Hi, we rent machines to restaurants and care homes, and we want our own set of three indoor service robots: a two-armed helper that fetches things, a tray carrier, and a table clearer with two arms. Renters bump them, spill on them and hand them back dirty, and one mechanic with one van looks after a whole town. So share spares wherever that makes sense, and let him change a battery, drive wheel or castor on site without stripping the covers. We need 500 sets a year. One of each may cost us 35,000 euros together.

The helper and the clearer must carry 2 kg in each hand. The helper has to put a cup on a shelf 1.8 m up and 300 mm ahead of its own front. The carrier takes four trays with 10 kg on each, and 120 mm tumblers must fit. The clearer has to reach 500 mm in over a 750 mm table, and keep side plates (180 mm) and cutlery apart from cups and litter. Whatever touches food lifts out to be washed, and a spill mustn't reach the electrics.

They all pass an 800 mm doorway, stay under 1.4 m tall for the van, drive at 1 m/s, and take 5 degree ramps loaded without falling over. The tail lift leaves us 173 kg for the set. Supply is 25.6 V, and a charge should last a three-hour service. Our docks are already on the walls: two pins 50 mm apart, 223 mm above the floor, 10 A. Guests and children will stand right next to these things, so they must stop when they press on someone, and anyone must be able to find a stop button.

The designer's answer:

## What the brief asks of the structure

- A hand with 2 kg at full stretch loads the shoulder, the column and the balance of the whole base.
- The heaviest loaded robot, about 84 kg, needs 84 × 9.81 × sin 5° = 72 N on the ramp.
- At a ramp's foot or crest a wheel midway between castors must follow the kink. On the helper, with castors 275 mm ahead and 185 mm behind, that is 275 × 185 / 460 × tan 5° = 9.7 mm.
- One mechanic and one van call for one wheel unit, one battery and one arm joint across the set.

## Choices that shape the three robots

| Question | Options | Outcome |
|---|---|---|
| Running gear | Fixed drive wheels, four castors | Wheels hang 9.7 mm clear at a ramp's foot |
| | Two wheels, castors behind only | Helper's centre of mass comes 143 mm ahead of the axle with its arms out: it falls |
| | **Sprung wheels, four castors** | Wheel drops 12 and rises 10 mm |
| 1.8 m shelf | Longer arm | Needs about 990 mm to the wrist: about 57 Nm at a 48 Nm shoulder |
| | **760 mm arm on a 300 mm lift** | Shoulder rises from 953 to 1,253 mm |
| Plates in the clearer | Into the bin | Mouth is about 88 mm deep, a plate laid flat is 180 |
| | Fixed tray under the arms | Hands can't get above it |
| | **Powered drawer, 220 mm** | Tray comes out under the hands |
| Large, deep covers | Injection moulds | Too dear at this size for 500 a year |
| | **Formed or hot-rolled sheet** | Cheap forms, trimmed by router or laser |

## One running gear under all three

Each base has a 6 mm steel chassis plate, two 140 mm hub motors on milled swing arms, and four 65 mm castors. The 10.9 N/mm spring acts 42 mm from a pivot that is 80 mm from the axle, so the wheel feels 10.9 × (42/80)² = 3 N/mm. The helper's wheels press with 170 N each; at a friction of 0.6 they push with 0.6 × 2 × 170 = 204 N, against 72 N.

Two screws from below release wheel and arm together, and castors unscrew from weld nuts. The battery slides out behind a screwed door. The deck's top lies at 208 mm, so a contact block standing on it meets the dock's pins at 223 mm.

Helper and clearer have steel decks and a 100 × 150 × 30 mm steel counterweight (3.5 kg) behind, against the reaching arms. The carrier has neither.

## Ten large joints, one design

Six joints use a 0.6 Nm frameless motor with a 100:1 strain wave gear: 0.6 × 100 × 0.67 = 40 Nm. The four shoulder pitch joints take the next gear size, 120:1, for 48 Nm. Motor, shaft, shield, brake and board are the same. The gear's crossed-roller bearing carries the arm. Twist, wrist and neck axes are bought hollow actuators.

| Axis | Needed | Rated |
|---|---|---|
| Wheel | 72 N × 0.07 m / 2 = 2.5 Nm | 5 Nm |
| Helper, shoulder pitch | load 2 × 9.81 × 0.87 = 17 Nm; with the arm about 44 (estimate) | 48 Nm |
| Helper, shoulder roll | lever 88 mm shorter; to be tested | 40 Nm |
| Helper, upper-arm twist | load 9.0 + forearm's actuators 2.6 Nm, plus gripper and brackets | 16 Nm; the standard 10.5 fails |
| Helper, elbow | load 9 Nm, plus forearm | 40 Nm |
| Helper, forearm twist, wrist pitch | load 2.1 Nm | 10.5 Nm |
| Clearer, shoulder / elbow / wrist pitch | load 16 / 10 / 2.5 Nm, plus arm | 48 / 40 / 10.5 Nm |
| Wrist roll | 2 kg held 50 mm off axis: 1 Nm | 3 Nm |
| Lift | 700 N would raise 71 kg, most of the robot | 700 N |

The elbow has more torque than it needs; sharing the joint is worth that. The neck uses two wrist-roll actuators, and the drawer a bought 50 N screw axis.

The 12 mm yoke on the column narrows to 48 mm where it enters each shoulder pod. Peak torque of 84 Nm, plus about 11 Nm from an arm hanging ahead of the neck, twists it to 95,000 / (0.28 × 48 × 12²) = 49 MPa before the corner raises it. An 8 mm radius limits that rise. An arm held out sideways bends the same neck, so both loads, with the notch and fatigue, must be worked out and tested.

The gripper's worm drive holds without power. Each of the helper's fingers presses with 4.5 / (2 × 0.051) = 44 N, and its padded vee closes behind a cup. The clearer's flat fingers reach 18 mm further, for plate rims, and press with 33 N. Two of them hold 2 kg only above a friction of 0.30. Greasy rims can be slicker, so the servo must close at its 9 Nm peak, which halves that to 0.15: to be tested, as are the fingers' printed gear teeth, which then pass on 9 / (2 × 0.018) = 250 N.

## Keeping food and water apart from the electrics

Trays, dish tray and bin are closed dishes that lift out. Below them the carrier has a sealed tub floor with a gasketed lid. The clearer has a domed sill, sealed to shell and uprights, that sheds spills forward. Its cables pass one membrane grommet, but for the leads of two corner lamps.

## Materials and processes

| Pieces | Material | Process, and what it asks |
|---|---|---|
| Chassis, steel decks | S235 | Laser, tapped; windows where little is carried |
| Carrier's deck, clearer's roof and arm deck | 6061-T6 | Laser; decks tapped |
| Swing arms, arm brackets | 6061-T6 | Milled; inside corners with cutter radii |
| Joint housings, shields, hubs | 6061-T6 | Turned, drilled |
| Column, mast, uprights, arm tubes, shelf and drawer rails | 6063-T6 | Extruded, sawn; screw ports in the section |
| Clearer's shell, drawer, shelf | 5052-H32 | Laser, bent or rolled |
| Bell, carrier's skirt, trays, sill, bin | ABS | Vacuum formed, routed; wide draft |
| Carrier's body, helper's skirt | ABS sheet | Laser, rolled hot |
| Helper's and carrier's battery doors, pods, head, flanks, small covers | ABS | Injection moulded; walls mostly 2 to 2.5 mm |
| Tray carriers | PC-ABS | Injection moulded, ribbed |
| Fingers, elbow saddles, cuffs | PA12 | Printed; intricate shapes |

Bought: motors, gears, bearings, brakes, actuators, rails, ball screw, slides, castors, battery, computer, sensors, screens and safety edges.

## Power, cables and stopping

The 25.6 V, 25 Ah battery feeds a fused power board. With every axis at rated power the helper draws about 58 A, under the 80 A fuse. Supply and CAN run from drive to drive through the hollow joints as loose flexible cores. A slack loop hangs behind each twist.

A stop button ramps the drives down, opens two contactors in series, and the brakes close. A safety edge stops motion with the power on, then allows only a move away.

## Order of assembly and service

1. Chassis with wheels, castors and posts.
2. Joints on the bench.
3. Helper: deck with mast, screw and column, electronics, bell and torso, shoulders, arms, head.
4. Carrier: skirt, deck with uprights, electronics, body, tub, tray carriers, hood.
5. Clearer: deck with frame, electronics, shell, sill, drawer, arms, roof.
6. Battery from behind, as soon as the cover round it is on.

Lids at the back of helper and clearer, and in the carrier's tub, open on computer, fuses and plugs.

## Check against the brief

- **2 kg a hand:** to be tested; the helper's shoulder has only about 9 % in hand, and its upper-arm twist is close to its rating too. Its arms must be weighed part by part, and lightened, before release.
- **1.8 m shelf:** met. With the wrist at 1,850 mm and 260 mm ahead of the robot's front, the forearm just clears the shelf's edge, and the level hand sets the cup about 70 mm behind that edge.
- **Four trays, 10 kg each:** layout met, strength to be tested.
- **120 mm tumblers:** 143 mm are clear over the lower three trays. On the top one the cowl takes the last 40 mm beside the front pillar: missed there. Cowl and hood must sit higher; 1,400 − 1,255 = 145 mm are free.
- **Table reach:** met, about 600 mm with the elbow held above the table.
- **Plates apart from litter:** met; the tray's floor is about 200 mm long. Only 31 mm are clear above it when shut: how many plates a trip brings must be asked. The bin's narrow mouth is left for cups and litter.
- **Washing, spills:** dishes lift out: met; whether formed ABS bears a hot dishwasher is to be tested. The fingers touch food but are screwed on: missed; they need tips that pull off. Seals of carrier and clearer, and the helper's louvres, to be tested. The helper has an open gap round its column: missed there. A rubber lip must close it along the torso's lid, down both sides of the column and across the front of the sleeve below, where it must yield to two screw heads.
- **Doorway:** met; 670, 514 and 527 mm wide, the helper 2 × 354 = 708 once its edges reach round to its sides.
- **Height:** met; 1,273 mm with the aerial, about 1,255 and 1,214.
- **Speed:** met on the level; 990°/s × 70 mm radius = 1.2 m/s. With loaded arms out, helper and clearer creep at 0.3 m/s.
- **Ramps:** push is enough. The full carrier stands: even 1,000 mm up its mass would shift 1,000 × tan 5° = 87 mm, and its castors reach 147; its braking there must be worked out. With arms out downhill the rear castors lift and the robot rocks, though by estimate it doesn't topple. Arms must be drawn in; to be tested. The computer must see to it, by map before each ramp and by tilt sensor on any that the map lacks.
- **173 kg:** missed. The estimate is 198 kg (80, 43 and 75); steel decks and counterweights buy stability with it. 25 kg must come off, arms and head first, which also spares counterweight. Until then, may the clearer travel separately?
- **25.6 V, dock:** voltage, height and spacing met; 10 A fill 25 Ah in 2.5 hours. The helper's contacts lie 61 mm inside its rear safety edge, so the dock's pins must stand out further than that: to be tested. Where they don't, a robot's contact block must move out.
- **Three hours:** to be tested; 640 Wh allows 213 W on average.
- **Stopping on contact:** missed for the clearer's base, which has no bumper and relies on sonars and a low camera. The carrier has an edge only in front. The helper has edges front and rear, and one for its lift. But for the edge on the clearer's brow, the arms can feel a person only by their motor current: to be tested. The drawer comes 99 mm out past the front with up to 80 N: it needs an edge too. The clearer needs edges all round its base and the carrier one behind, and edges must span a robot's full width: the helper's cover 2 × 354 × sin 45° = 500 of 670 mm. Beside people each robot must stop within its edges' give; the carrier's 8 mm at 0.5 m/s² allow less than √(2 × 0.5 × 0.008) = 0.09 m/s, so front edges must be deeper and stops harder. Arms that press too hard need touch-sensing covers.
- **Stop buttons:** the clearer has one on its cap and one behind: met for those standing, missed for children and seated guests in front or beside it, who can't see the cap's top. It needs one lower on each side, standing out far enough to be seen from the front. The helper's two are at its right and back, and the carrier's only one is at the back: missed from their other sides. The helper needs one at its left and, as its arms hang before the torso, one on top of a shoulder pod for those in front; the carrier needs one beside its screen.
- **On-site service:** met for the battery. For castors and wheels one mechanic must raise up to 80 kg: jacking points must be added. Wheels drop out from below, but the spring then still pushes with up to (83 − 61.6) × 10.9 = 233 N, in the clearer, and needs a catch, and their leads unplug at the driver above the chassis: access to be tested.
- **35,000 euros:** not costed; quotes, above all for the ten large joints and 14 bought actuators, must settle it before release. Shared running gear, the common joint and formed covers serve it.

Two more trade-offs: the clearer's arms move in fixed planes, so the base must turn to aim them, and large cut plates need deburring by hand.

None of these changes is in the model that follows. Next:

1. Draw and prove edges, speed beside people, the arms' pressure on them, stop buttons, ramp control and grip; release waits for them.
2. Seal the column, measure the docks and settle weight and cost, also before release.
3. Make headroom over the top tray, finger tips that pull off, jacking points and spring catches, before release too.

design.py (build123d, millimetres) builds the pieces and their assembly, and ends with product, the parts list, where each made piece names the folder of its shop programs. Part 1 of 7:

FILE: design.py
"""A line-up of three indoor service robots on one running gear: A, a two-armed helper; B, a tray carrier; C, a table clearer.

Each robot is drawn with x forward, y to its left and z up, and is then stood in the row.
"""
import functools
import math
from bisect import bisect
from collections import namedtuple
from contextlib import contextmanager
from itertools import accumulate

from build123d import *


def circle_of(d, count, first=0):
    """Points spaced evenly on a circle of diameter d."""
    return [polar(d / 2, first + 360 * k / count) for k in range(count)]


def polar(r, angle):
    return r * math.cos(math.radians(angle)), r * math.sin(math.radians(angle))


def both(*points):
    """The points and their mirror images across x."""
    return [(x, s * y) for x, y in points for s in (1, -1)]


def about(centre, points):
    return [(centre[0] + x, centre[1] + y) for x, y in points]


# ---- The row
STAND = {"A": Pos(-660, 0, 0) * Rot(0, 0, -135), "B": Pos(105, 0, 0) * Rot(0, 0, -39), "C": Pos(865, 0, 0) * Rot(0, 0, -74)}
SIDES = {"left": 1, "right": -1}
UP, DOWN, AHEAD, BEHIND, LEFT, RIGHT = (0, 0, 1), (0, 0, -1), (1, 0, 0), (-1, 0, 0), (0, 1, 0), (0, -1, 0)
PLAN, SIDE, FRONT = Plane.XY, Plane.XZ, Plane.YZ  # depths on SIDE count toward -y
CUT, KEEP = Mode.SUBTRACT, Mode.INTERSECT
WALL, THIN_WALL = 2.5, 2  # formed and moulded covers, and those of the arms
DRAFT, PIN_DRAFT = 1, 0.6  # of moulded walls, and of posts and their holes
ROOT_R, GATE_WELL = 0.8, (12, 0.8)  # radius at the root of moulded walls and ribs; diameter and depth of the well that sinks a sprue
BOND = 0.15  # glue line and trimming tolerance of formed covers
PAINT_T = 0.04
PANEL = 3  # ABS sheet and bent brackets
PITCH = {3: 0.5, 4: 0.7, 5: 0.8, 6: 1, 8: 1.25, 10: 1.5, 12: 1, 22: 1}
CLEAR = {3: 3.4, 4: 4.5, 5: 5.5, 6: 6.6, 10: 10.5}
HEAD = {3: 5.5, 4: 7, 5: 8.5, 6: 10}  # ISO 4762
BUTTON_HEAD = {5: (9.5, 2.75), 6: (10.5, 3.3)}  # ISO 7380
PILOT = {2.9: 2.3, 3: 2.3, 4.2: 3.3}  # in plastic, for tapping screws and for the M3 tap's drill

# ---- Running gear and electrics, alike in the three robots
WHEEL_D, WHEEL_W, AXLE_D = 140, 45, 16
CHASSIS_Z, CHASSIS_T, DECK_Z, DECK_T = 70, 6, 200, 8
FLOOR, DECK = CHASSIS_Z + CHASSIS_T, DECK_Z + DECK_T  # upper faces
Base = namedtuple("Base", "half_track castors battery_x driver_x dock_x spring")
BASE = {"A": Base(255, both((275, 52), (-185, 190)), -290, 160, -296, "A wheel spring"),  # front castors under the reaching arms, battery far behind them
        "B": Base(190, both((190, 92), (-161, 121)), -214, 72, -246, "Wheel spring"),
        "C": Base(195, both((144, 120), (-140, 135)), -214, 72, -216, "C wheel spring")}
ARM_IN, ARM_T = 37.5, 18.8  # swing arm: its middle inboard of the wheel's, and its thickness
PIVOT, SPRING_SEAT, TAIL, HEEL = (80, -34), (38, -16), (-64, -18.5), (112, -4.5)  # from the axle; the wheel drops 12 and rises 10
SPRING_D, SPRING_WIRE, SPRING_COILS, SPRING_FITTED, SPRING_PEG = 22, 3, 11, 55, (15, 5)  # 10.9 N/mm, which is 3 N/mm at the wheel
SPRING_FREE = {"A": 80, "B": 78, "C": 83}  # 170, 160 and 190 N on each wheel: at a friction of 0.6 the two push with 204, 192 and 228 N
COUNTERWEIGHT, COUNTERWEIGHT_X, COUNTERWEIGHT_HOLES = (100, 150, 30), {"A": -260, "C": -166}, both((-35, 58), (35, 58))  # balances the reaching arms
AXLE_FLATS, AXLE_END, AXLE_NUT_H, TORQUE_PLATE_T, TORQUE_ARM = 13, -62, 8, 5, 27
TORQUE_PLATE_Z = -ARM_IN - ARM_T / 2 - TORQUE_PLATE_T  # from the wheel's middle
WELL_X, BRIDGE_T, BRIDGE_HOLES = 54, 4, [(-72, 0), (72, 0)]
BRIDGE_H = WHEEL_D / 2 + SPRING_SEAT[1] + SPRING_FITTED - FLOOR
PIVOT_BLOCK_FOOT, PIVOT_BLOCK_HOLES = 14, [(-40, 0), (-25, 0)]
PIVOT_BLOCK_IN = ARM_IN + 27.1
CASTOR_D, CASTOR_TRAIL = 65, 14  # the swivel lies between the twin wheels
POSTS = both((120, 88), (-110, 118))
BATTERY, BATTERY_SOCKET_HOLES = (215, 210, 68), both((10, 38))
STRAP_X, STRAP_HOLES, STRAP_PLAY = (24, 150), both((0, 121)), 0.5  # from the battery's rear face
DOORWAY, DOOR, DOORWAY_TOP, FOAM_Z, FOAM_FITTED = 108, 132, 146, FLOOR + BATTERY[2] / 2, 6  # half-widths; the battery slides out at the back
DRIVER_HOLES, DOCK_HOLES, LIDAR_HOLES = both((0, 69)), both((12, 48)), circle_of(63, 3, 60)
DRIVER_WINDOW = (30, 118, -58, 58)  # in the chassis of B and C
DOCK_PINS = [(-25, DECK + 15), (25, DECK + 15)]
COMPUTER_AT, COMPUTER_HOLES = (-100, 0), both((0, 52))
RELAY_AT, RELAY_HOLES = (-35, -125), [(-51, 0), (51, 0)]
CONTACTORS, CONTACTOR_HOLES, CONTACTOR_STUD = [(72, -102), (72, -148)], [(-27, 0), (27, 0)], 10
CHOPPER_AT, CHOPPER_HOLES = (-75, 0), both((0, 54))  # under the deck, which takes its heat
POWER_AT, POWER_BOARD, POWER_HOLES = (-20, 130), (150, 76), both((70, 33), (-70, 33))
BRANCHES = ("lift", "left arm", "left hand", "right arm", "right hand")
BUS_BRANCHES = {"lift": "BASE", "left arm": "ARM", "right arm": "ARM"}  # these have a CAN socket beside them
SOCKETS = {"battery plus": (62, 19), "battery minus": (47, 30), "contactor out": (62, 5), "contactor back": (62, -10), "wheels": (56, -26), "wheel bus": (43, -33),
           **{branch: (32 - 13 * k, -24) for k, branch in enumerate(BRANCHES)}, "chopper": (-38, 4), "charger": (-2, 31), "head": (-33, -31), "computer": (-54.5, -31),
           "relay": (-19, 31), "screen": (-68, 20), **{f"lamp {k + 1}": (-68, 11 - 9 * k) for k in range(4)}}  # on the power board
SOCKETS |= {f"{branch} bus": (SOCKETS[branch][0], SOCKETS["wheel bus"][1]) for branch in BUS_BRANCHES}
DECK_WAY, DECK_WAYS, BOARD_STANDOFF = 26, both((25, 74)) + [(61, 68)], 8
DECK_WINDOWS = [(-78, 38, 112, 156), (-74, 4, -156, -112)]  # under the power board and the safety relay
BOARD_TOP = DECK + BOARD_STANDOFF + 1.6
SONAR_D, BUTTON_HOLE, CAMERA_WINDOW = 16, 22.3, (60, 15)

# ---- Drives. z = 0 is the output face; the plate that carries a drive lies between SEAT and SEAT_TOP
Drive = namedtuple("Drive", "d length spigot pilot bore mount thread output rated peak ratio", defaults=[None])
LARGE = Drive(80, 113, 58, 20, 12, circle_of(71, 12, 15), 4, circle_of(44, 6, 30), 40, 70, 100)  # 0.6 N m x 100 x 0.67; the gear bears it at 1010 rpm
SHOULDER = LARGE._replace(d=90, spigot=68, mount=circle_of(81, 12, 15), rated=48, peak=84, ratio=120)  # the same motor on the next size of gear
MEDIUM = Drive(55, 60, 38, 16, 12, circle_of(47, 4, 45), 4, circle_of(27, 4, 45), 10.5, 34)
TWIST = MEDIUM._replace(rated=16)  # geared lower: with the elbow square it holds forearm and payload
SMALL = Drive(44, 45, 27, 10, 8, circle_of(36, 4, 45), 3, circle_of(19, 4, 45), 3, 7)
SEAT, SEAT_TOP, SEAT_HEADS, LEG, SPIGOT_H, SPIGOT_WALL = -9, -1, -4, 8, 2, 1.5
REAR_HOLES = circle_of(40, 4, 45)
REDUCER_END, HOUSING_END, SHIELD_END, BRAKE_END, BOARD_Z, CAP_SEAT = -28, -62, -69, -82, -89, -93
STATOR_D, STATOR_Z, ROTOR_SEAT, HOUSING_SPIGOT = 60, (-58, -38), 30, 38
SHIELD_SPIGOT = STATOR_D - 0.03  # centres the rear bearing in the stator's bore
BEARING_BORE, BEARING_D, BEARING_W, BEARING_Z = 20, 32, 7, (-36, -66)  # 6804
BEARING_SEAT, SLIDING_SEAT, PRELOAD_GAP = BEARING_D - 0.02, BEARING_D + 0.04, 0.6  # the front bearing is pressed (N7); the rear one slides, and its wave washer preloads both
MOTOR_RING_Z, OUTPUT_RING_Z, ENCODER_D, ENCODER_R = (-87.6, -82.6), (-98, -92), 34, 13.5  # each ring's face runs 0.4 over its own sensor
SHAFT_FLAT, SHAFT_FLATS, OUTPUT_TUBE_D, TUBE_BUSH = 9.5, [(-24, -14), (MOTOR_RING_Z[0], -68)], 14, (16, 8)
SET_SCREW_Z, SHIELD_FIRST = (-16.5, -85.1, -94.5), 100  # wave generator, motor's ring, output's ring
SHIELD_HOLES, BRAKE_HOLES, LEAD_SLOT = circle_of(67, 3, SHIELD_FIRST), circle_of(44, 2, 90), (-50, -24, -6, 6)
JOINT_BOARD_D, JOINT_BOARD_BORE, JOINT_BOARD_NOTCH, JOINT_BOARD_HOLES = 75, 15, 11, circle_of(67, 3, -SHIELD_FIRST)
BUS_IN, BUS_OUT, MOTOR_PLUG, BRAKE_PLUG = (9.5, -26.5), (-10, 25.5), (-30, 0), (30, -12)  # on the board, which lies face down
CAN_IN, CAN_OUT = (23, 3), (21, 15)
# ---- Hand. The wrist's axes cross at its origin, and the tool points down
WRIST_SIDE, WRIST_DROP, WRIST_CAP_ROOM = 36, 30, 18
ROLL_SEAT = Plane((0, 0, -WRIST_DROP), x_dir=AHEAD, z_dir=DOWN)
PALM_T, PALM_X, PALM_WALL, FINGER_Z = 7, 33, (11, 17), 28
FINGER_MODULE, FINGER_TEETH, FINGER_WIDTH, FINGER_SPAN = 2, 18, 16, (-10, 26)  # opens to 85
FINGER_SEAT, PAD_Y = [(2, 33), (6, 51), (-3.5, 70)], -11  # a vee, from the pivot: the tips close behind a cup
FINGER_X = FINGER_MODULE * FINGER_TEETH / 2
FLAT_FINGER, FLAT_SPAN = 18, (-9, 26)  # C's fingers are flat blades, longer by so much; they close on a plate's rim or a spoon
WRIST_COVER, WRIST_COVER_HOLE, WRIST_STANDOFF = [(26.5, -50, 12), (31, 30, 29)], (0, -25), 20  # half its outline; C's is longer by the standoff
HAND_HALF, HAND_TOP, PALM_COVER_HOLE, GEAR_COVER_HOLE = 36.5, 48, (-23, 17), (0, 10)
SERVO_HOLES, HORN_HOLES, HORN_SEAT = about((FINGER_X, FINGER_Z), both((-10, 11), (10, 11))), circle_of(14, 4, 45), PALM_WALL[1] + 11

# ---- Robot A
BELL = [(331.5, 47), (325, 150), (306, 225), (266, 320), (204, 402), (172, 430)]  # radius, height
BELL_TOP, BELL_NECK_R = 452, 152  # the bell's neck turns up into the torso's foot
A_SKIRT_R = 332
A_SKIRT_EDGE = [(-400, 54), (135, 54, 55), (185, 160, 30), (400, 160), (400, 200), (-400, 200)]  # from the side
A_SLOT_X, A_SLOT_Z, A_LIDAR_X = 208, (82, DOORWAY_TOP), 275
A_SLOT_WALL_R, A_SLOT_WALL_X, A_ROOF_HOLES = 585, 232, both((185, 120))
A_BELL_BLOCKS, A_SKIRT_BLOCKS, A_BLOCK_R = (66, 125, -66, -125), (35, 90, 155, -35, -90, -155), 311  # bearings
EDGE_LEAD = (40, 45)  # bearing and height of the safety edges' leads
A_CHASSIS_WINDOWS = [(104, 178, 148, 234), (-46, 84, 106, 152)]
A_SONARS, A_SONAR_Z = (34.5, 39, -34.5, -39), 182
VENT_SPAN, VENT_Z, VENT_DEPTH = (70, 142), (122, 226), 8  # the baffle behind the louvres: bearings, heights, and how far it is sunk
LOUVRE_SPAN, LOUVRE_Z, LOUVRE_W, LOUVRE_CUTTER, LOUVRE_CUT = (78, 132), range(139, 212, 18), 10, 125, 9  # bearings; the disc that cuts them, and how deep
SERVICE_WAY, LID_SCREWS, LID_GAP = (195, 278, 105), [(154, 320), (206, 320), (148, 385), (212, 385)], 1  # two radii and half the width; bearings and heights
A_DOOR_SCREWS, BELL_WAY, REAR_STOP = [(a, z) for a in (158.5, 201.5) for z in (92, 140)], (-85, 0), (180, 370)
LID_EDGES = (29, 284), (41, 420)  # half the span and the height of the service lid's lower and upper edge
TORSO = [(438, -157, 152, -160, 160, 2), (452, -150, 150, -150, 150, 2), (480, -141, 150, -133, 133, 2.1), (520, -137, 156, -122, 122, 2.3), (600, -130, 152, -116, 116, 2.3),
         (750, -106, 136, -101, 101, 2.3), (820, -95, 131, -97, 97, 2.3), (900, -85, 126, -106, 106, 2.3)]  # height, back, front, sides, fullness
TORSO_PLANE, TORSO_TOP = Plane((0, 0, 0), x_dir=UP, z_dir=LEFT), 872  # a soft safety edge carries the skin on to the lowered shoulders
SCOOP, SCOOP_R = [(200, 462), (52, 486), (82, TORSO_TOP)], 85
SPEAKER_AT, SPEAKER_D = (-20, 585), 80
POWER_BUTTON_Y, POWER_BUTTON_Z = 76, 700
FLANK_BUTTONS, LIFT_EDGE_H, LIFT_EDGE_LEAD = {"Stop button": (15, 790), "Release button": (15, 690)}, 16, (10, -94)
COLUMN, COLUMN_Z, COLUMN_WALL = (-40, 100, -55, 55), (214, 895), 3
SLEEVE_GAP, SLEEVE_TOP, HEAD_ROOM = 4, 530, 3  # the gap holds over the screw heads at front and back; the sleeve overlaps the raised column by 16
COLUMN_PORTS = both((-29, 44), (89, 44))
MAST, MAST_TOP, MAST_PORTS = (-21, 19, -35, 35), 812, both((-8, 27), (11, 27))
RAIL_Y, RAIL_Z, RAIL_HOLES, CARRIAGE_Z, CARRIAGE_HOLES = 17, (222, 802), range(232, 800, 40), (262, 462), both((12.5, 12.5), (-12.5, 12.5))
LIFT, SCREW_X, SCREW_TOP, NUT_Z, STOOL_H, COUPLING_SCREWS = 300, 62, 380, 250, 64, [(10.5, 22), (10.5, 42)]
MOTOR_HOLES, SUPPORT_HOLES, NUT_HOLES = circle_of(70, 4, 45), circle_of(44, 4, 45), circle_of(38, 4, 45)  # 60 flange, FK12, SFU1605
SUPPORT_SPIGOT, SUPPORT_END, LOCK_NUT_H = 36, -17, 5  # FK12, below the deck's top
NUT_BLOCK_HOLES, LIMIT_Z = [(-14, NUT_Z + 21), (14, NUT_Z + 21)], (NUT_Z + 5, NUT_Z + LIFT + 25)
NUT_SHIM = 1  # takes up the scatter of the extruded column and mast
SHOULDER_X, SHOULDER_Y, SHOULDER_Z, YOKE_T = 205, 154, 953, 12
YOKE_TOP = COLUMN_Z[1] + YOKE_T
YOKE_NECK, YOKE_NECK_R = (68, 116), 8  # back and front where it enters a pod; the arm's weight twists it there
MOUNT_DROP, MOUNT_HOLES, POD_WALL_HOLES = SHOULDER_Z - YOKE_TOP, [(-90, 22), (-54, 22), (-90, 46), (-54, 46)], [(-88, -15), (-52, 12)]
MOUNT_DOWELS, HUB_DOWELS = [(-92, 34), (-52, 34)], circle_of(64, 2, 90)
ACROSS = Plane((0, 0, 0), x_dir=RIGHT, z_dir=UP)  # rows along it: distance to the right, back, front, bottom, top, fullness
POD = [(155, 22, 268, 880, 1032, 2.6), (185, 31, 266, 881.5, 1030.5, 2.55), (215, 52, 262, 885, 1027, 2.45), (249, 88, 254, 893, 1018, 2.3),
       (273, 128, 240, 908, 999, 2.15), (285, 174, 210, 939, 967, 2)]
POD_HOLES, POD_STANDOFF = [(102, 982), (133, 1011), (99, 926)], 70
CHEST = [(-151.5, 24, 128, 790, 1002, 4), (-80, -52, 118, 780, 1012, 4), (0, -84, 112, 774, 1018, 4), (80, -52, 118, 780, 1012, 4), (151.5, 24, 128, 790, 1002, 4)]
CHEST_HOLES, CHEST_STANDOFF = both((80, 112), (-7, 76)) + [(-40, 0)], 70
COLLAR = [(106, 992), (76, 1034, 30), (72, 1085)]  # diameter, height, blend
TABLET_FOLD, TABLET_HOLES, TABLET_FIXINGS = [(-43, 895), (-125, 895), (-101, 961)], both((-22, 20), (8, 20)), both((-52, 20))
JUNCTION_AT, JUNCTION_H, JUNCTION_HOLES = (45, 70), 18, [(-26, 0), (26, 0)]
CABLE_WAY, YOKE_WAYS, EAR_WAY, BLADE_WAY, WRIST_WAY = 14, both((2, 42)), (0, 12), (-9, -74), (0, 18)
NECK_X, NECK_TOP, NECK_HOLES, TILT_Z, HEAD_WEB = 40, 1051, circle_of(68, 4, 45), 1132, 6
TILT_SEAT = Plane((0, 23, TILT_Z - NECK_TOP), x_dir=DOWN, z_dir=LEFT)
HALF_SKULL = [(0, -48, 140, 1060, 1213, 2.1), (40, -47, 136, 1063, 1213, 2.1), (75, -44, 125, 1073, 1212, 2.1), (110, -39, 104, 1089, 1211, 2.1), (138, -32, 80, 1107, 1209, 2.1)]
SKULL, HEAD_PARTING = [(-y, *row) for y, *row in HALF_SKULL[:0:-1]] + HALF_SKULL, 24
NECK_WAY = [(-22, 37, 30), (HEAD_PARTING, 40, 0), (102, 38, 34)]  # half the opening under the head
HEAD_PLATE_BACK, HEAD_PLATE_HOLES, FACE_HOLES, FACE_POST_X = -24, [(26, 1120), (26, 1150)], [(-20, 1183), (20, 1183)], (HEAD_PARTING, 94)
EAR_RING = [(138 + BOND, -33, 81, 1106, 1210, 2.1), (149, -32, 73, 1113, 1208, 2.1)]
EAR = [(149 + BOND, -31, 72, 1114, 1207, 2.1), (170, -30, 56, 1123, 1202, 2.1), (190, -28, 30, 1134, 1189, 2), (200, -25, 10, 1143, 1176, 2), (204, -21, -3, 1149, 1167, 2)]
MICROPHONE_AT, MICROPHONE_D = (16, 1173), 32
EYE_AT, EYE_BEARING, EYE_D, EYE_RIM = (127, 78, 1152), 32, 62, (80, 45)  # the mound of each eye: across and deep
# The arm hangs from its origin on the pitch axis; +y is outboard on the left arm
ARM_Y, HUB_Y, ROLL_DROP, ROLL_X, TWIST_DROP, UPPER_ARM, FOREARM = 48, 22, 88, 38, 144, 410, 350
ROLL_Y = 26  # the roll axis lies outboard of the arm, which so passes under its pod when it is lifted sideways
HANGER_T = 10  # the plate on the roll joint's output, which the whole arm bends
KNUCKLE_RIB_W, KNUCKLE_RIB_GAP, KNUCKLE_RIB_Z = 10, 1, (-72, -42, -36)  # behind the roll joint's seat: depth, gap to the joint; its ends, its top outboard and inboard
HANGER_WAY, WRIST_SIDE_WAY, MAST_WAY = (0, 17.5 - TWIST_DROP), (0, 30.5), (2, 0)
KNUCKLE_R, KNUCKLE_Y, KNUCKLE_SKIRT, HANGER_CAP_R, HANGER_CAP_H = 48, 6, 72, 42.5, 23
ELBOW_Y, ELBOW_EAR, CROOK, FOREARM_TWIST, WRIST_EAR = -16, 52, (4, -62), 98, 38
ARM_END, TUBE, TUBE_R, TUBE_WALL, TUBE_PORTS = (-40, 40, -30, 30), (-37, 37, -30, 30), 20, 2, both((28, 19), (-28, 19))
ARM_PLANE, SHELL_SCREWS = Plane((0, 0, 0), x_dir=DOWN, z_dir=LEFT), [(72, 0), (168, 0)]
UPPER_ARM_SHELL = [(0.3, 41, 33, 3.6), (22, 48, 38, 3.2), (55, 51, 41, 3), (110, 46, 39, 3.2), (160, 40.4, 35.5, 3.5), (196.7, 40, 33, 3.6)]  # down the tube, half depth, half width, fullness
FOREARM_SHELL = [(0.3, 40, 33, 3.6), (40, 50, 38, 3.4), (110, 53, 40, 3.4), (165, 51, 40, 3.4), (196.7, 42, 36, 3.6)]
HUB_HOLES, KNUCKLE_HOLES, SADDLE_HOLES, CUFF_HOLES = circle_of(64, 4, 45), [(-5, 16.5), (5, 16.5)], [(-22, 44), (22, 44)], [(-19, -42), (10, -82)]
HANGER_CAP_HOLES = [(-6, -106), (24, -127)]
A_POSE = {"left": (0, 93), "right": (-6, 99)}  # shoulder pitch, elbow
A_PITCH_SPAN, A_ROLL_SPAN, A_ELBOW_SPAN = (-8, 170), (-10, 95), (0, 135)

# ---- Robot B
B_R, B_SKIRT_Z, B_BODY_Z, B_DRUM_R = 252, (18, 155), 183, 186  # B_R: inside the body's sheet
B_SKIRT_STEPS = [(0, 257, 155, 16), (0, 257, 112, 10), (12, 251, 74, 13), (19, 249, 50, 12)]  # ahead, radius, top, edge: skirt, recess floor, two bumper ribs
B_RECESS, B_RECESS_R = [(252, B_SKIRT_Z[0]), (206, B_SKIRT_Z[1])], 70  # the sloping back of the recess, and its blend into the flanks
B_SEAM_Z, B_SLOT = 150, [(-135, 140), (-105, B_BODY_Z, 30), (300, B_BODY_Z), (300, 140)]  # behind the slot the body comes down to the skirt
B_DRAFT, DRUM = 3, [(-B_DRUM_R, 77), (-77, B_DRUM_R), (60, B_DRUM_R), (132, 120)]  # half the wall in the slot, behind the lidar, which sweeps 210 degrees
B_DOOR_SCREWS, B_EDGE_Z, B_EDGE_LEAD = [(a, z) for a in (152, 208) for z in (92, 128)], (22, 38), -40  # bearings and heights
B_LIDAR_X, B_EYE_AT = 163, (233, 0, 112.25)
B_SKIRT_BLOCKS, B_BODY_BLOCKS, B_BLOCK_R = (62, 118, -62, -118), (45, 90, 145, -45, -90, -145), 234  # bearings
PILLAR_X, REAR_PILLAR, REAR_PILLAR_TOP = 199, (-208, -163, -100, 100), 962
UPRIGHT, UPRIGHT_TOP = (PILLAR_X, PILLAR_X + 20, -35, 35), 1025
B_BUTTONS = {"Stop button": (52, 945), "Release button": (-2, 945), "Power button": (-52, 945)}
UPRIGHT_PORTS, REAR_PORTS, TAB_Y = both((PILLAR_X + 10, 28)), both((-186, 92)), 20
B_DECK_WINDOWS, B_CHASSIS_WINDOW = [(-62, 100, 178, 214), (134, 178, 108, 142), (-188, -128, 122, 156), (-38, 98, 12, 46)], (118, 156, 122, 172)
TUB_Z, TRAY_Z, TRAY_R, TRAY_RIM, TAB_DROP = 258, range(400, 911, 170), 247, 14, 13
CARRIER_H, CARRIER_RIM, CARRIER_WALL, CARRIER_SPINE, CARRIER_RIBS = 24, 10, 3.2, 32, range(27, 154, 14)  # depth in the middle and at the rim; half the spine; bearings
TRAY_FEET, TRAY_FOOT_D, TRAY_DIP = [(-60, 0), (60, 0)], 18, (92, 168, 5)  # the rim dips between two x
FACING_HALF, PILLAR_FOOT_TOP = 84, 352
FACING_FIELD, FACING_PITCH, FACING_GROOVE = (76, 8, 120), 32, (3, 1)  # half-width, foot and head; width and depth
SLOPE = 35
HOOD_PLANE = Plane((243, 0, 1027), x_dir=(-math.cos(math.radians(SLOPE)), 0, math.sin(math.radians(SLOPE))),
                   z_dir=(math.sin(math.radians(SLOPE)), 0, math.cos(math.radians(SLOPE))))  # its underside; x runs up the slope
HOOD, HOOD_H, HOOD_DRAFT = [(-17, 52, 40), (11, 114, 150), (54, 163, 22), (215, 128, 300), (350, 58, 45)], 42, 3  # half the outline, with corner radii; it follows the pillar
HOOD_HOLES, SCREEN, SCREEN_HOLES = both((70, 134), (195, 108)), (22, 259, -82, 82), both((70, 50), (150, 50))
HOOD_BRACKET_HOLES, HOOD_BRACKET_Z, HOOD_BRACKET_T = both((73, 25), (90, 25)), 1005, 5
COWL, COWL_FOOT, COWL_SWEEP, COWL_R = [(60, 123), (PILLAR_X - PANEL, 157)], 940, (-240, 812), 450  # half its plan; centre and radius of its sweep
COWL_HOLES, TUB_LID, TUB_LID_HOLES = [(-TAB_Y, 976), (TAB_Y, 976)], (-94, 135, -185, 185), both((-75, 177), (116, 177))
TUB_SEAL, LID_LAP, GASKET_FITTED, SEALING_WASHER = 2, 12, 2, 1.5
PILLAR_WAYS, HOOD_WAYS = [(72, DECK + 28), (-72, DECK + 28), (0, 325)], [(16, 60), (285, 0)]  # cable holes
DOME = [(-186, -14, 14, 1114, 1134, 2), (-172, -42, 42, 1102, 1162, 2.2), (-140, -66, 66, 1088, 1194, 2.5), (-90, -82, 82, 1073, 1218, 2.6), (-40, -88, 88, 1065, 1228, 2.6),
        (40, -91, 91, 1061, 1232, 2.6), (150, -94, 94, 1057, 1236, 2.6)]
DOME_FIELD, DOME_FIELD_X = (60, 140, 1100, 1194), (-190, -30)  # the recess in each flank: from behind, and its ends

# ---- Robot C
C_X, C_Y, C_R, C_SHEET, C_SHELL_Z, C_TOP = 218, 228, 88, 2, (16, 1135), 1192  # inside the shell
BAY = [(400, 385), (105, 385, 40), (58, 440, 40), (58, 1094, 45), (400, 1094)]  # from the side
BROW_EDGE_X, BROW_EDGE_Z = 108, (1087, 1096.5)  # a finger's gap of 25 stays over the parked elbows, ISO 13854
WINDOW, C_PANEL, C_PANEL_INSET = [(200, 34, 25), (188, 318, 25)], [(181, 42, 22), (160, 266, 22)], 20  # half-widths at foot and head
C_PANEL_SONARS, C_CAMERA_Z = [(-128, 108), (-128, 138), (128, 108), (128, 138), (0, 122), (0, 78)], (232, 1108)
C_PANEL_SEAMS = (96, 152, 210)
C_POST, C_POSTS = 40, both((-110, C_Y - 21), (20 - C_X, 110))  # uprights
C_PORTS, C_SHELL_SCREWS, C_ROOF_Z = [(-13, -13), (13, 13)], (410, 700, 1000), 1130
ROOF_WINDOWS = [(-168, 58, -138, 138), (-78, 72, 156, 208), (-78, 72, -208, -156), (166, 200, -120, 70)]
C_DECK_WINDOWS, ARM_DECK_WINDOW = [(-12, 166, -46, 46), (60, 102, 98, 164), (-70, 102, 178, 214), (-70, 102, -214, -178)], (-14, 80, -132, 132)
C_DOORWAY, C_DOOR_Z = [(DOORWAY, FLOOR - 2, 4), (DOORWAY, DOORWAY_TOP, 4), (88, DOORWAY_TOP, 4), (88, 362, 10)], (62, 376)
C_DOOR_SCREWS, C_DOOR_NUTS, C_REAR_SONARS = (232, 350), [(-120, FOAM_Z), (120, FOAM_Z)], [(-65, 400), (65, 400)]
C_BUTTONS = {"Stop button": (50, 950), "Power button": (-56, 950), "Release button": (-56, 890)}
CAP_STOP, CAP_ROOF = (-125, 0), 2.2  # a stop button within reach from every side, in the cap's thinned roof
SILL_Z, BAY_POSTS = (380, 425), both((140, 110), (-30, 45))
SILL_POSTS, SILL_SEAL = BAY_POSTS + both((-152, 156)), 3
SILL_NOTCH_X = C_POSTS[0][0] + C_POST / 2 + SILL_SEAL  # behind it the sill is flat from wall to wall
GLAND_AT, GLAND_D, GLAND_WAYS, GLAND_ARMS = (-188, 0), 34, circle_of(23, 10) + [(0, 0)], {"left": 3, "right": 7}
BAY_CAMERAS, HOLDER_Y, HOLDER_HOLES = [(195, 1090, 52), (155, 1086, 90)], 98, [(150, 0), (192, 0)]  # lens and angle below level: table, bin
BAY_BACK_HOLES = [(y, z) for _, y in C_POSTS[2:] for z in (820, 1060)]
BIN, BIN_H = (-80, 190, -196, 196), 118
SHELF, SHELF_Z, SHELF_DROP, SHELF_HOLES, RAIL_AT = (-150, 95), (596, 694), 62, [(-110, -16), (-110, -40)], (83, -22)  # they end short of the bin's mouth
SHELF_HALF, LOW_BACK_Z = C_POSTS[0][1] - C_POST / 2, (600, 688)
# The lower shelf is a drawer: a lead-screw axis runs it out from under the upper one, so that the hands reach the dish tray from above
DRAWER, DRAWER_TRAVEL, DRAWER_DROP, DRAWER_RAIL_AT = (-172, SHELF[1]), 220, 38, (RAIL_AT[0], -21)
PAN_Z, PAN_HOLES, PAN_WINDOWS = (551, 630), [(-110, 605), (-110, 621)], [(-150, 70, 10, 160), (-150, 70, -160, -90)]
SLIDE_X, SLIDE_T, SLIDE_Z, SLIDE_HOLES, RUNNER_HOLES = (-198, 77), 12.7, 574, [(-60, 0), (50, 0)], [(-150, 0), (40, 0)]
DRAWER_HALF, AXIS_Y, AXIS_HOLES, SLED_X, SLED_HOLES = SHELF_HALF - C_SHEET - SLIDE_T, -55, [(-160, 0), (-100, 0)], (-176, -152), both((-164, 8))
SLED_TOP = SHELF_Z[0] - PAN_Z[0] - 2 * C_SHEET
ARM_DECK_HOLES, TIE_HOLES = both((60, 150), (-30, 160)), both((-158, 110))
C_SHOULDER, C_ARM_Y, C_LINK, C_FOREARM, C_POSE = (20, 748), 122, 295, 400, (54, -36)  # lengths, and angles above level
C_SHOULDER_SPAN, C_ELBOW_SPAN = (-42, C_POSE[0]), (-76, 80)  # from past upright, with the arm drawn into the bay, down to level
C_FOREARM_T, C_COVER_H, C_COVER_HOLES, C_DUCT_HOLES = 5, 40, [(92, 0), (215, 0), (345, 0)], [(95, 0), (140, 0)]
C_DISC, C_DUCT_H = (116, 19), 42
SPAR, SPAR_WALL, LINK_SPAR, FOREARM_SPAR = (40, 20), 2, both((60, 11), (110, 11), (156, 11)), both((72, 11), (190, 11), (364, 11))  # section and screws
ELBOW_HUB, ELBOW_HUB_HOLES = 53, circle_of(96, 6, 30)  # the elbow's joint lies in the forearm's hub and disc, and its output on the link's bracket
BRACKET_X, BRACKET_HOLES = (192, 240), both((201, 20), (231, 20))
LINK_WAY, FENDER_WAY_Z = (76, 0), 160  # cable holes
FENDER_X, FENDER_LAMP_Z, CAP_HOLES, APRON_X, APRON_HOLES = -30, 72, both((95, 150), (-150, 160)), 140, both((149, 55))
APRON, APRON_DEPTH, APRON_DRAFT = [(52, -335, 34), (77, -120, 500), (77, 0, 15)], 30, 2  # half its outline, down from the roof
FLANK = [(-130, 18, 24), (130, 18, 24), (130, 350, 40), (56, 438, 60), (56, 1130, 30), (-130, 1130, 30)]  # from the side: the foot of its bevel
FLANK_CREST = [(-116, 27, 16), (96, 27, 16), (96, 335, 30), (14, 428, 70), (14, 1105, 16), (-116, 1105, 16)]
FLANK_H, FLANK_HIP, FENDER_H = 20, 14, 16
FLANK_SWELL = [(0, FLANK_HIP, 0), (300, FLANK_HIP, 500), (430, 5, 900), (900, 17, 3000), (1200, 17, 0)]  # height, how far it stands out, blend: hip, waist and shoulder
FLANK_WINDOWS = [(-76, 36, 460, 1090), (-104, 104, 196, 340)]  # in the shell behind it

# ---- Materials, finishes and the names of bought units
ALU, ALU_SHEET, ALU_PROFILE, STEEL = "aluminium 6061-T6", "aluminium 5052-H32", "aluminium 6063-T6", "mild steel S235"
WHITE, SILVER, DARK, TEAL = "#ecece8 paint", "#b9b7c4 paint", "#26242e paint", "#17c3c6 paint"
REDUCER = "hollow strain wave reducer size 17, high-torque series, 100:1, with crossed-roller bearing and seal"
SHOULDER_REDUCER = "hollow strain wave reducer size 20, high-torque series, 120:1, with crossed-roller bearing and seal"
MEDIUM_ACTUATOR = "hollow servo actuator 55 mm, 80:1, 24 V 50 W, with power-off brake, driver and two encoders"
TWIST_ACTUATOR = "hollow servo actuator 55 mm, 120:1, 24 V 50 W, with power-off brake, driver and two encoders"
SMALL_ACTUATOR = "hollow servo actuator 44 mm, 50:1, 24 V 25 W, with power-off brake, driver and two encoders"
GRIP_SERVO = "bus servo 24 V 20 W 9 Nm with self-locking worm gear"
HUB_MOTOR = "hub motor 5.5 inch 24 V 150 W with encoder and brake, axle with two flats and thread"
DRAWER_SLIDE = "full-extension ball slide 35 x 12.7 x 275, 20 kg a pair"
DRAWER_AXIS = "linear actuator with lead screw Tr8 x 8, stroke 220, 24 V 20 W servo, driver and limit switches"


# ---- Features


def facing(origin, z_dir, x_dir):
    return Plane(origin, x_dir=x_dir, z_dir=z_dir)


def outline(points, r=0, plane=PLAN):
    """A polygon with corners of radius r, or of the radius that a point gives as its third number."""
    with BuildSketch(plane) as sketch:
        with BuildLine():
            Polyline(*[p[:2] for p in points], close=True)
        make_face()
        for x, y, radius in [(*p, r)[:3] for p in points]:
            if radius:
                fillet(sketch.vertices().sort_by_distance((x, y, 0))[0], radius)
    return sketch.sketch


def oblong(x0, x1, y0, y1, r=0, plane=PLAN):
    return outline([(x0, y0), (x1, y0), (x1, y1), (x0, y1)], r, plane)


def trapezium(half):
    return half + [(-y, z, r) for y, z, r in half[::-1]]


def prism(points, z0, z1, r=0, plane=PLAN, mode=Mode.ADD):
    """Extrudes a polygon from z0 to z1 above the plane."""
    return extrude(outline(points, r, plane.offset(z0)), z1 - z0, dir=plane.z_dir, mode=mode)


def block(x0, x1, y0, y1, z0, z1, r=0, plane=PLAN, mode=Mode.ADD):
    return extrude(oblong(x0, x1, y0, y1, r, plane.offset(z0)), z1 - z0, dir=plane.z_dir, mode=mode)


def boss(d, z0, z1, at=((0, 0),), plane=PLAN, mode=Mode.ADD):
    """Cylinders from z0 to z1 above the plane."""
    with Locations(*[plane.location * Pos(x, y, (z0 + z1) / 2) for x, y in at]):
        return Cylinder(d / 2, abs(z1 - z0), mode=mode)


def holes(d, z0, z1, at=((0, 0),), plane=PLAN):
    boss(d, z0, z1, at, plane, CUT)


def blind_threads(m, z0, z1, at=((0, 0),), plane=PLAN):
    """Tapped from z0 to z1, and drilled three pitches further."""
    holes(m, z0, z1, at, plane)
    holes(round(m - PITCH[m], 1), z0, z1 + math.copysign(3 * PITCH[m], z1 - z0), at, plane)


def dimples(d, z0, z1, at, mode=Mode.ADD):
    """Formed cones of diameter d at z0, with flanks of 30 degrees."""
    with BuildSketch(PLAN.offset(z0)) as sketch:
        with Locations(*at):
            Circle(d / 2)
    extrude(sketch.sketch, z1 - z0, taper=30, mode=mode)


def pegs(d, z0, z1, at=((0, 0),), plane=PLAN, mode=Mode.ADD, taper=DRAFT):
    """Moulded posts or wells of diameter d at z0, which widen toward z1 by the draft."""
    radii = d / 2, d / 2 + abs(z1 - z0) * math.tan(math.radians(taper))
    with Locations(*[plane.location * Pos(x, y, (z0 + z1) / 2) for x, y in at]):
        Cone(*radii[::1 if z1 > z0 else -1], abs(z1 - z0), mode=mode)


def pilots(m, z0, z1, at=((0, 0),), plane=PLAN):
    """Moulded holes for screws of that size, which narrow from their mouths at z0."""
    pegs(PILOT[m] + 0.1, z0, z1, at, plane, CUT, -PIN_DRAFT)


def screw_posts(m, z0, z1, at, plane=PLAN):
    """Hollow posts from their tips at z0."""
    with BuildPart() as p:
        pegs(m + 3.5, z0, z1, at, plane, taper=PIN_DRAFT)
        pilots(m, z0, z1, at, plane)
    return p.part


def pan(rim, depth, edge=0, inset=0, taper=DRAFT):
    """A drafted body that rises from the rim's outline, its top edge rounded. With inset: the room inside it."""
    with BuildPart() as p:
        with BuildSketch():
            add(rim)
            if inset:
                offset(amount=-inset)
        extrude(amount=depth - inset, taper=taper)
        if edge:
            fillet(p.faces().sort_by(Axis.Z)[-1].edges(), edge - inset)
    return p.part


def shell_of(body, room, wells=(), floor=0, wall=WALL, m=3, plane=PLAN):
    """A moulded cover: the body less its room, with screw wells whose floors lie at that height above the plane."""
    with BuildPart() as inside:
        add(room)
        if wells:
            pegs(2 * m + 0.5 + 2 * THIN_WALL, floor, floor + 100, wells, plane, CUT)
    with BuildPart() as p:
        add(body)
        add(inside.part, mode=CUT)
        if wells:
            pegs(2 * m + 0.5, floor + wall, floor + 100, wells, plane, CUT)
            holes(CLEAR[m], floor, floor + wall, wells, plane)
    return p.part


def drilled(moulding, spots):
    """The moulding with the holes that are drilled through its wall in a jig: (diameter, plane on the skin) for each."""
    with BuildPart() as p:
        add(moulding)
        for d, plane in spots:
            holes(d, -8, 4, plane=plane)
    return p.part


def turned(*profile, mode=Mode.ADD):
    """Revolves a half section of (diameter, z) or (diameter, z, corner radius) about z."""
    return revolve(outline([(p[0] / 2, *p[1:]) for p in profile], plane=SIDE), Axis.Z, mode=mode)


def swept_round(profile, start, end, r=0, mode=Mode.ADD):
    """Revolves a section of (radius, z) about z between two bearings."""
    return revolve(outline(profile, r, SIDE.rotated((0, 0, start))), Axis.Z, end - start, mode=mode)


def hollow(room, z0, z1, d, ports):
    """Cuts the room out of an extrusion, blended round screw ports of diameter d."""
    with BuildSketch(PLAN.offset(z0)) as sketch:
        add(room)
        with Locations(*ports):
            Circle(d / 2, mode=CUT)
        fillet([v for v in vertices() if v.distance_to(room.wire()) < 0.001 and any(math.dist((v.X, v.Y), port) < d / 2 + 0.001 for port in ports)], 1.2)
    extrude(sketch.sketch, z1 - z0, dir=UP, mode=CUT)


def fold_line(points, r, t, plane):
    """One face of a bent sheet, edge on; the sheet lies to its right, and every inside radius is r."""
    turns = [(b[0] - a[0]) * (c[1] - b[1]) - (b[1] - a[1]) * (c[0] - b[0]) for a, b, c in zip(points, points[1:], points[2:])]
    with BuildLine() as line:
        FilletPolyline(*points, radius=[r if turn > 0 else r + t for turn in turns])
    return plane * line.wire()


def roll_line(r, start, end, centre=(0, 0)):
    """The inner face of a rolled sheet, from above."""
    with BuildLine() as line:
        CenterArc((0, 0), r, 0, end - start)
    return Pos(centre) * Rot(0, 0, start) * line.wire()


def sheet(line, t, z0, z1, plane=PLAN, less=()):
    """Adds a bent sheet along the line, from z0 to z1 above its plane; the edges of its cut-outs are square to the sheet."""
    for edge in line.order_edges():
        outward = edge.tangent_at(0.5).cross(plane.z_dir)
        whole = Face.extrude(edge.moved(Pos(plane.z_dir * z0)), plane.z_dir * (z1 - z0))
        depth = math.copysign(t, whole.normal_at(edge.position_at(0.5) + plane.z_dir * (z0 + z1) / 2).dot(outward))
        for face in (whole.cut(*less) if less else whole).faces():
            add(Solid.thicken(face, depth))


def other_hand(part):
    with BuildPart() as p:
        add(part)
        mirror(about=SIDE, mode=Mode.REPLACE)
    return p.part


def threads(m, z0, z1, at=((0, 0),), plane=PLAN, male=False):
    """The threads of a bought unit."""
    return [{"male": male, "d": m, "pitch": PITCH[m], "from": plane.from_local_coords((x, y, z0)), "to": plane.from_local_coords((x, y, z1))} for x, y in at]


# ---- Sculpted bodies


def oval(x, y0, y1, z0, z1, n, half, draft=0):
    """The outline across X at x. n: 2 an ellipse, 3 full, 6 nearly square. half: only what lies above its middle, whose flanks lean in by the draft."""
    y, mid, edges, slope = (y0 + y1) / 2, (z0 + z1) / 2, [], math.tan(math.radians(draft))
    for high in (z1 - mid, z0 - mid):
        turns = [k * math.pi / 400 for k in range(401)]
        rise = [math.sin(t) ** (2 / n) if 0 < k < 400 else 0 for k, t in enumerate(turns)]
        fine = [Vector(x, y + (y1 - y - slope * abs(high) * r) * math.copysign(abs(math.cos(t)) ** (2 / n), math.cos(t)), mid + high * r) for t, r in zip(turns, rise)]
        run = [0, *accumulate((b - a).length for a, b in zip(fine, fine[1:]))]
        spots = [(bisect(run, s := run[-1] * k / 12) - 1, s) for k in range(1, 12)]
        points = [fine[0], *(fine[i] + (fine[i + 1] - fine[i]) * ((s - run[i]) / (run[i + 1] - run[i])) for i, s in spots), fine[-1]]
        ways = [Vector(0, -slope, math.copysign(1, way * high)) * (run[-1] / 12) for way in (1, -1)]
        edges.append(Edge.make_spline(points, ways, parameters=list(range(13)), scale=False))
    return Wire([edges[0], Edge.make_line((x, y0, mid), (x, y1, mid))] if half else edges)


def even(rows, count=13):
    """Rows at even steps, on curves that pass through the given ones and never overshoot them."""
    steps = [math.hypot(b[0] - a[0], max(abs(v - u) for u, v in zip(a[1:5], b[1:5]))) for a, b in zip(rows, rows[1:])]
    rates = [[(v - u) / h for u, v in zip(a, b)] for a, b, h in zip(rows, rows[1:], steps)]
    slopes = [rates[0], *([2 * p * q / (p + q) if p * q > 0 else 0 for p, q in zip(a, b)] for a, b in zip(rates, rates[1:])), rates[-1]]
    out = []
    for i in range(count):
        s, k = i * sum(steps) / (count - 1), 0
        while k < len(steps) - 1 and s > steps[k]:
            s, k = s - steps[k], k + 1
        t, h = s / steps[k], steps[k]
        out.append([(1 + 2 * t) * (1 - t) ** 2 * a + t * (1 - t) ** 2 * h * p + t * t * (3 - 2 * t) * b + t * t * (t - 1) * h * q
                    for a, b, p, q in zip(rows[k], rows[k + 1], slopes[k], slopes[k + 1])])
    return out


def sculpted(rows, plane, wall=0, half=False, shut=(False, False), draft=0, count=13):
    """A smooth solid along the plane's X through rows (x, y0, y1, z0, z1, n). With wall: the room inside, which runs past an end that isn't shut."""
    rows = even(rows, count)
    if wall:
        near = [(rows[max(k - 1, 0)], rows[min(k + 1, len(rows) - 1)]) for k in range(len(rows))]
        rows = [[r[0], *(r[i] + wall * min(math.hypot(1, (b[i] - a[i]) / (b[0] - a[0])), 3.5) * (1 if i % 2 else -1) for i in range(1, 5)), r[5]]
                for r, (a, b) in zip(rows, near)]
        rows = rows[shut[0]:len(rows) - shut[1]]
        rows[0][0] -= 0.05
        rows[-1][0] += 0.05
    return Solid.make_loft([plane * oval(*r, half, draft) for r in rows])


# ---- Fasteners. Socket screws are class 12.9, and go into metal with a medium threadlocker


def make_screw(m, length):
    with BuildPart() as p:
        boss(m, -length, 0)
        boss(HEAD[m], 0, m)
        prism(circle_of(0.92 * m, 6), 0.45 * m, m, mode=CUT)
    return p.part


def make_tapping_screw(d, length):
    with BuildPart() as p:
        turned((0, -length), (0.2 * d, -length), (d, 0.8 * d - length), (d, 0), (1.9 * d, 0), (1.9 * d, 0.48 * d), (1.24 * d, 0.83 * d), (0, 0.83 * d))
    return p.part


def make_shoulder_screw(d, length, m, thread, head, high):
    with BuildPart() as p:
        boss(m, -length - thread, -length)
        boss(d - 0.03, -length, 0)
        boss(head, 0, high)
        prism(circle_of(0.58 * d, 6), high / 2, high, mode=CUT)
    return p.part


def make_standoff(length, stud=6):
    with BuildPart() as p:
        prism(circle_of(6.3, 6, 30), 0, length)
        boss(3, -stud, 0)
        holes(3, max(length - 8, 3), length)
    return p.part


def make_nut(m, flats, high):
    with BuildPart() as p:
        prism(circle_of(flats / math.cos(math.pi / 6), 6), 0, high)
        holes(m, 0, high)
    return p.part


def make_set_screw(m, length):
    with BuildPart() as p:
        boss(m, -length, 0)
        prism(circle_of(0.57 * m, 6), -m / 2, 0, mode=CUT)
    return p.part

def make_button_screw(m, length):
    head, high = BUTTON_HEAD[m]
    with BuildPart() as p:
        turned((0, -length), (m, -length), (m, 0), (head, 0), (head, 0.3 * high), (0.75 * head, 0.8 * high), (0.7 * m, high), (0, high))
        prism(circle_of(0.66 * m, 6), 0.3 * high, high, mode=CUT)
    return p.part


def make_dowel(d, length):
    with BuildPart() as p:
        turned((0, 0), (0.8 * d, 0), (d + 0.01, 0.1 * d), (d + 0.01, length - 0.1 * d), (0.8 * d, length), (0, length))  # m6
    return p.part


def make_ring(outer, bore, z0, z1):
    with BuildPart() as p:
        boss(outer, z0, z1)
        holes(bore, z0, z1)
    return p.part


# ---- Running gear


def chassis_holes(robot):
    """Wheel wells and the fixings that every chassis plate has."""
    base = BASE[robot]
    half = [(24, -84), (24, -52), (WELL_X, -52), (WELL_X, -27), (77, -27), (77, 27)]
    for s in (1, -1):
        prism([(x, s * (base.half_track + y)) for x, y in half + [(-x, y) for x, y in half[::-1]]], 0, CHASSIS_T, 4, mode=CUT)
    holes(6, 0, CHASSIS_T, both(*about((PIVOT[0], base.half_track - PIVOT_BLOCK_IN), PIVOT_BLOCK_HOLES)))
    holes(5, 0, CHASSIS_T, both(*about((0, base.half_track - ARM_IN), BRIDGE_HOLES)))
    holes(CLEAR[10], 0, CHASSIS_T, base.castors)
    holes(CLEAR[6], 0, CHASSIS_T, POSTS)
    for x in STRAP_X:
        holes(4, 0, CHASSIS_T, about((base.battery_x + x, 0), STRAP_HOLES))
    holes(4, 0, CHASSIS_T, about((base.battery_x + BATTERY[0], 0), BATTERY_SOCKET_HOLES) + about((base.driver_x, 0), DRIVER_HOLES))
    if robot in COUNTERWEIGHT_X:
        holes(6, 0, CHASSIS_T, about((COUNTERWEIGHT_X[robot], 0), COUNTERWEIGHT_HOLES))


def battery_window(robot):
    """Lightens the plate; the battery slides on the ledges beside it."""
    x = BASE[robot].battery_x
    start = COUNTERWEIGHT_X[robot] + COUNTERWEIGHT[0] / 2 if robot in COUNTERWEIGHT_X else x + 25
    block(start, x + BATTERY[0] - 20, -80, 80, 0, CHASSIS_T, 15, mode=CUT)


def windows(thick, *spans, mirrored=False):
    """Lightens a plate where it carries little."""
    for x0, x1, y0, y1 in spans:
        for s in (1, -1)[:1 + mirrored]:
            block(x0, x1, *sorted((s * y0, s * y1)), 0, thick, 15, mode=CUT)


def deck_holes(robot):
    windows(DECK_T, *DECK_WINDOWS)
    holes(CLEAR[6], 0, DECK_T, POSTS)
    holes(DECK_WAY, 0, DECK_T, DECK_WAYS)  # cable holes
    holes(4, 0, DECK_T, about(COMPUTER_AT, COMPUTER_HOLES) + about(RELAY_AT, RELAY_HOLES) + about(CHOPPER_AT, CHOPPER_HOLES))
    holes(4, 0, DECK_T, [spot for at in CONTACTORS for spot in about(at, CONTACTOR_HOLES)])
    holes(4, 0, DECK_T, about((BASE[robot].dock_x, 0), DOCK_HOLES))
    holes(3, 0, DECK_T, about(POWER_AT, POWER_HOLES))


def make_counterweight():
    length, width, high = COUNTERWEIGHT
    with BuildPart() as p:
        Box(length, width, high)
        holes(CLEAR[6], -high / 2, high / 2, COUNTERWEIGHT_HOLES)
    return p.part


def make_hub_motor_stator():
    shoulder, thread = ARM_T / 2 - ARM_IN, TORQUE_PLATE_Z + 1
    with BuildPart() as p:
        turned((0, AXLE_END), (11, AXLE_END), (12, AXLE_END + 0.5), (12, thread), (AXLE_D - 0.03, thread), (AXLE_D - 0.03, shoulder), (24, shoulder), (24, -14),
               (100, -14), (100, 14), (0, 14))
        for x in (AXLE_FLATS / 2, -AXLE_FLATS / 2 - 3):  # flats for the torque plate
            block(x, x + 3, -8, 8, thread, thread + TORQUE_PLATE_T, mode=CUT)
    return p.part


def make_torque_plate():
    """Takes the axle's two flats; the nut draws it and the swing arm against the axle's shoulder."""
    with BuildPart() as p:
        prism([(14, -14, 11), (14, 14, 11), (-TORQUE_ARM - 10, 14, 8), (-TORQUE_ARM - 10, -14, 8)], 0, TORQUE_PLATE_T)
        block(-AXLE_FLATS / 2 - 0.1, AXLE_FLATS / 2 + 0.1, -AXLE_D / 2 - 0.3, AXLE_D / 2 + 0.3, 0, TORQUE_PLATE_T, 3, mode=CUT)
        holes(CLEAR[6], 0, TORQUE_PLATE_T, [(-TORQUE_ARM, 0)])
    return p.part


def make_hub_motor_wheel():
    with BuildPart() as p:
        turned((24.1, -WHEEL_W / 2), (WHEEL_D, -WHEEL_W / 2, 6), (WHEEL_D, WHEEL_W / 2, 6), (0, WHEEL_W / 2), (0, 14.1), (101, 14.1), (101, -14.1), (24.1, -14.1))
    return p.part


def make_swing_arm():
    """Its heel and its tail stop it on the underside of the chassis."""
    (x, z), seat = PIVOT, SPRING_SEAT[1]
    with BuildPart() as p:
        prism([TAIL, (TAIL[0], TAIL[1] - 10, 4), (x - 14, z - 13, 10), (x + 13, z - 13, 12), (x + 13, z + 6, 10), (HEEL[0], HEEL[1] - 8, 4), HEEL, (x - 6, seat, 10),
               (15, seat, 6), (15, 19, 10), (-15, 19, 10), (-15, TAIL[1], 6)], -ARM_T / 2, ARM_T / 2, plane=SIDE)
        holes(AXLE_D, -ARM_T, ARM_T, plane=SIDE)
        holes(12, -ARM_T, ARM_T, [PIVOT], SIDE)
        holes(6, -ARM_T, ARM_T, [(0, -TORQUE_ARM)], SIDE)
        blind_threads(5, seat, seat - 9, [(SPRING_SEAT[0], 0)])
    return p.part


def make_pivot_block():
    """Hangs under the chassis: with its two screws out, wheel and arm drop out as one."""
    low = PIVOT[1] - 12
    with BuildPart() as p:
        prism([(-48, 0), (-48, -PIVOT_BLOCK_FOOT), (-12, -PIVOT_BLOCK_FOOT, 6.5), (-12, low, 11), (12, low, 11), (12, 0)], -15, 15, plane=SIDE)
        holes(8, -15, 15, [(0, PIVOT[1])], SIDE)
        holes(CLEAR[6], -PIVOT_BLOCK_FOOT, 0, PIVOT_BLOCK_HOLES)
    return p.part


def hat_line(half, high, foot, t, plane):
    """A strap with two feet, edge on."""
    return fold_line([(half + foot, 0), (half, 0), (half, high), (-half, high), (-half, 0), (-half - foot, 0)], max(t, 3), t, plane)


def bridge_line():
    return hat_line(WELL_X, BRIDGE_H, 26, BRIDGE_T, SIDE)


def make_spring_bridge():
    with BuildPart() as p:
        sheet(bridge_line(), BRIDGE_T, -12, 12, SIDE)
        holes(CLEAR[5], 0, BRIDGE_T, BRIDGE_HOLES)
        holes(5, BRIDGE_H, BRIDGE_H + BRIDGE_T, [(SPRING_SEAT[0], 0)])
    return p.part


def make_pivot_bush():
    with BuildPart() as p:
        turned((10.03, -1), (18, -1), (18, 0), (12.06, 0), (12.06, 15.5), (11.4, 16), (10.03, 16))
    return p.part


def make_wheel_spring():
    return make_ring(SPRING_D, SPRING_D - 2 * SPRING_WIRE, 0, SPRING_FITTED)


def make_castor_stem():
    with BuildPart() as p:
        turned((0, 48), (13, 48), (13, 51), (10, 51), (10, 66), (30, 66), (30, CHASSIS_Z), (10, CHASSIS_Z), (10, CHASSIS_Z + 15), (0, CHASSIS_Z + 15))
    return p.part


def make_castor_fork():
    with BuildPart() as p:
        boss(17, 42, 65.9)
        prism([(4, 61), (-CASTOR_TRAIL - 12, 58, 10), (-CASTOR_TRAIL - 12, 21, 10), (-CASTOR_TRAIL + 10, 21, 8), (4, 42)], -6, 6, plane=SIDE)
        holes(13.1, 47.9, 51.1)
        holes(10.1, 51, 66)
        holes(8.1, -6, 6, [(-CASTOR_TRAIL, CASTOR_D / 2)], SIDE)
    return p.part


def make_castor_wheel():
    with BuildPart() as p:
        for d, y0, y1 in ((CASTOR_D, -19, -9), (16, -9, -6.2), (8, -7, 7), (16, 6.2, 9), (CASTOR_D, 9, 19)):
            boss(d, y0, y1, [(-CASTOR_TRAIL, CASTOR_D / 2)], SIDE)
    return p.part


def post(length):
    with BuildPart() as p:
        turned((0, 0), (18, 0), (19, 0.5), (19, length - 0.5), (18, length), (0, length))
        blind_threads(6, 0, 16)
        blind_threads(6, length, length - 16)
    return p.part


def make_deck_post():
    return post(DECK_Z - FLOOR)


def make_battery():
    with BuildPart() as p:
        block(-BATTERY[1] / 2, BATTERY[1] / 2, 0, BATTERY[2], 0, BATTERY[0], 5, FRONT)
        block(-45, 45, BATTERY[2] - 21, BATTERY[2] - 4, 0, 14, 6, FRONT, CUT)  # grip
    return p.part


def make_battery_socket():
    with BuildPart() as p:
        block(0, 20, -45, 45, 0, 4, 3)
        block(0, 20, -30, 30, 4, 40)
        holes(CLEAR[4], 0, 4, BATTERY_SOCKET_HOLES)
    return p.part


def strap_line():
    return hat_line(BATTERY[1] / 2 + STRAP_PLAY, BATTERY[2] + STRAP_PLAY, 25, 2, FRONT)


def make_battery_strap():
    with BuildPart() as p:
        sheet(strap_line(), 2, -15, 15, FRONT)
        holes(CLEAR[4], 0, 2, STRAP_HOLES)
    return p.part


def battery_door(robot, outside, inside, z0, z1):
    """The moulding of a door that laps over a curved cover; its ribs carry the foam strip."""
    face = BASE[robot].battery_x - FOAM_FITTED
    with BuildPart() as room:
        add(inside)
        for z in (FOAM_Z - 8, FOAM_Z, FOAM_Z + 8):
            add(FRONT.offset(face - 50) * pan(oblong(-60, 60, z - 1.3, z + 1.3), 50, taper=0.6), mode=CUT)
            fillet(room.edges(Select.NEW), ROOT_R)
    with BuildPart() as p:
        add(outside)
        add(room.part, mode=CUT)
        block(-DOOR, DOOR, z0, z1, -400, -200, 12, FRONT, KEEP)
    return p.part


def make_foam_strip():
    """The door squeezes it by a third, and so keeps the battery in its socket."""
    with BuildPart() as p:
        block(-60, 60, -10, 10, 0, 9)
    return p.part


def make_wheel_driver():
    with BuildPart() as p:
        block(-48, 48, -75, 75, 0, 4, 4)
        block(-48, 48, -62, 62, 4, 31)
        holes(CLEAR[4], 0, 4, DRIVER_HOLES)
    return p.part


def make_charging_contacts():
    with BuildPart() as p:
        block(4, 22, -55, 55, 0, 4, 3)
        block(4, 22, -40, 40, 4, 30)
        boss(14, 0, 4, both((15, 25)), facing((0, 0, 0), AHEAD, UP))
        holes(CLEAR[4], 0, 4, DOCK_HOLES)
    return p.part


def dock_holes(mode=CUT):
    """Where the dock's two pins reach the charging contacts."""
    return boss(20, -400, -200, DOCK_PINS, FRONT, mode)


def make_computer():
    with BuildPart() as p:
        block(-15, 15, -58, 58, 0, 4, 4)
        block(-48, 48, -45, 45, 0, 34, 5)
        for x in range(-40, 41, 10):  # fins
            block(x - 1.5, x + 1.5, -42, 42, 34, 40)
        holes(44, 33, 40)
        boss(18, 33, 39)
        holes(CLEAR[4], 0, 4, COMPUTER_HOLES)
    return p.part


def make_safety_relay():
    with BuildPart() as p:
        block(-57, 57, -10, 10, 0, 4, 3)
        block(-45, 45, -35, 35, 0, 23, 2)
        holes(CLEAR[4], 0, 4, RELAY_HOLES)
    return p.part
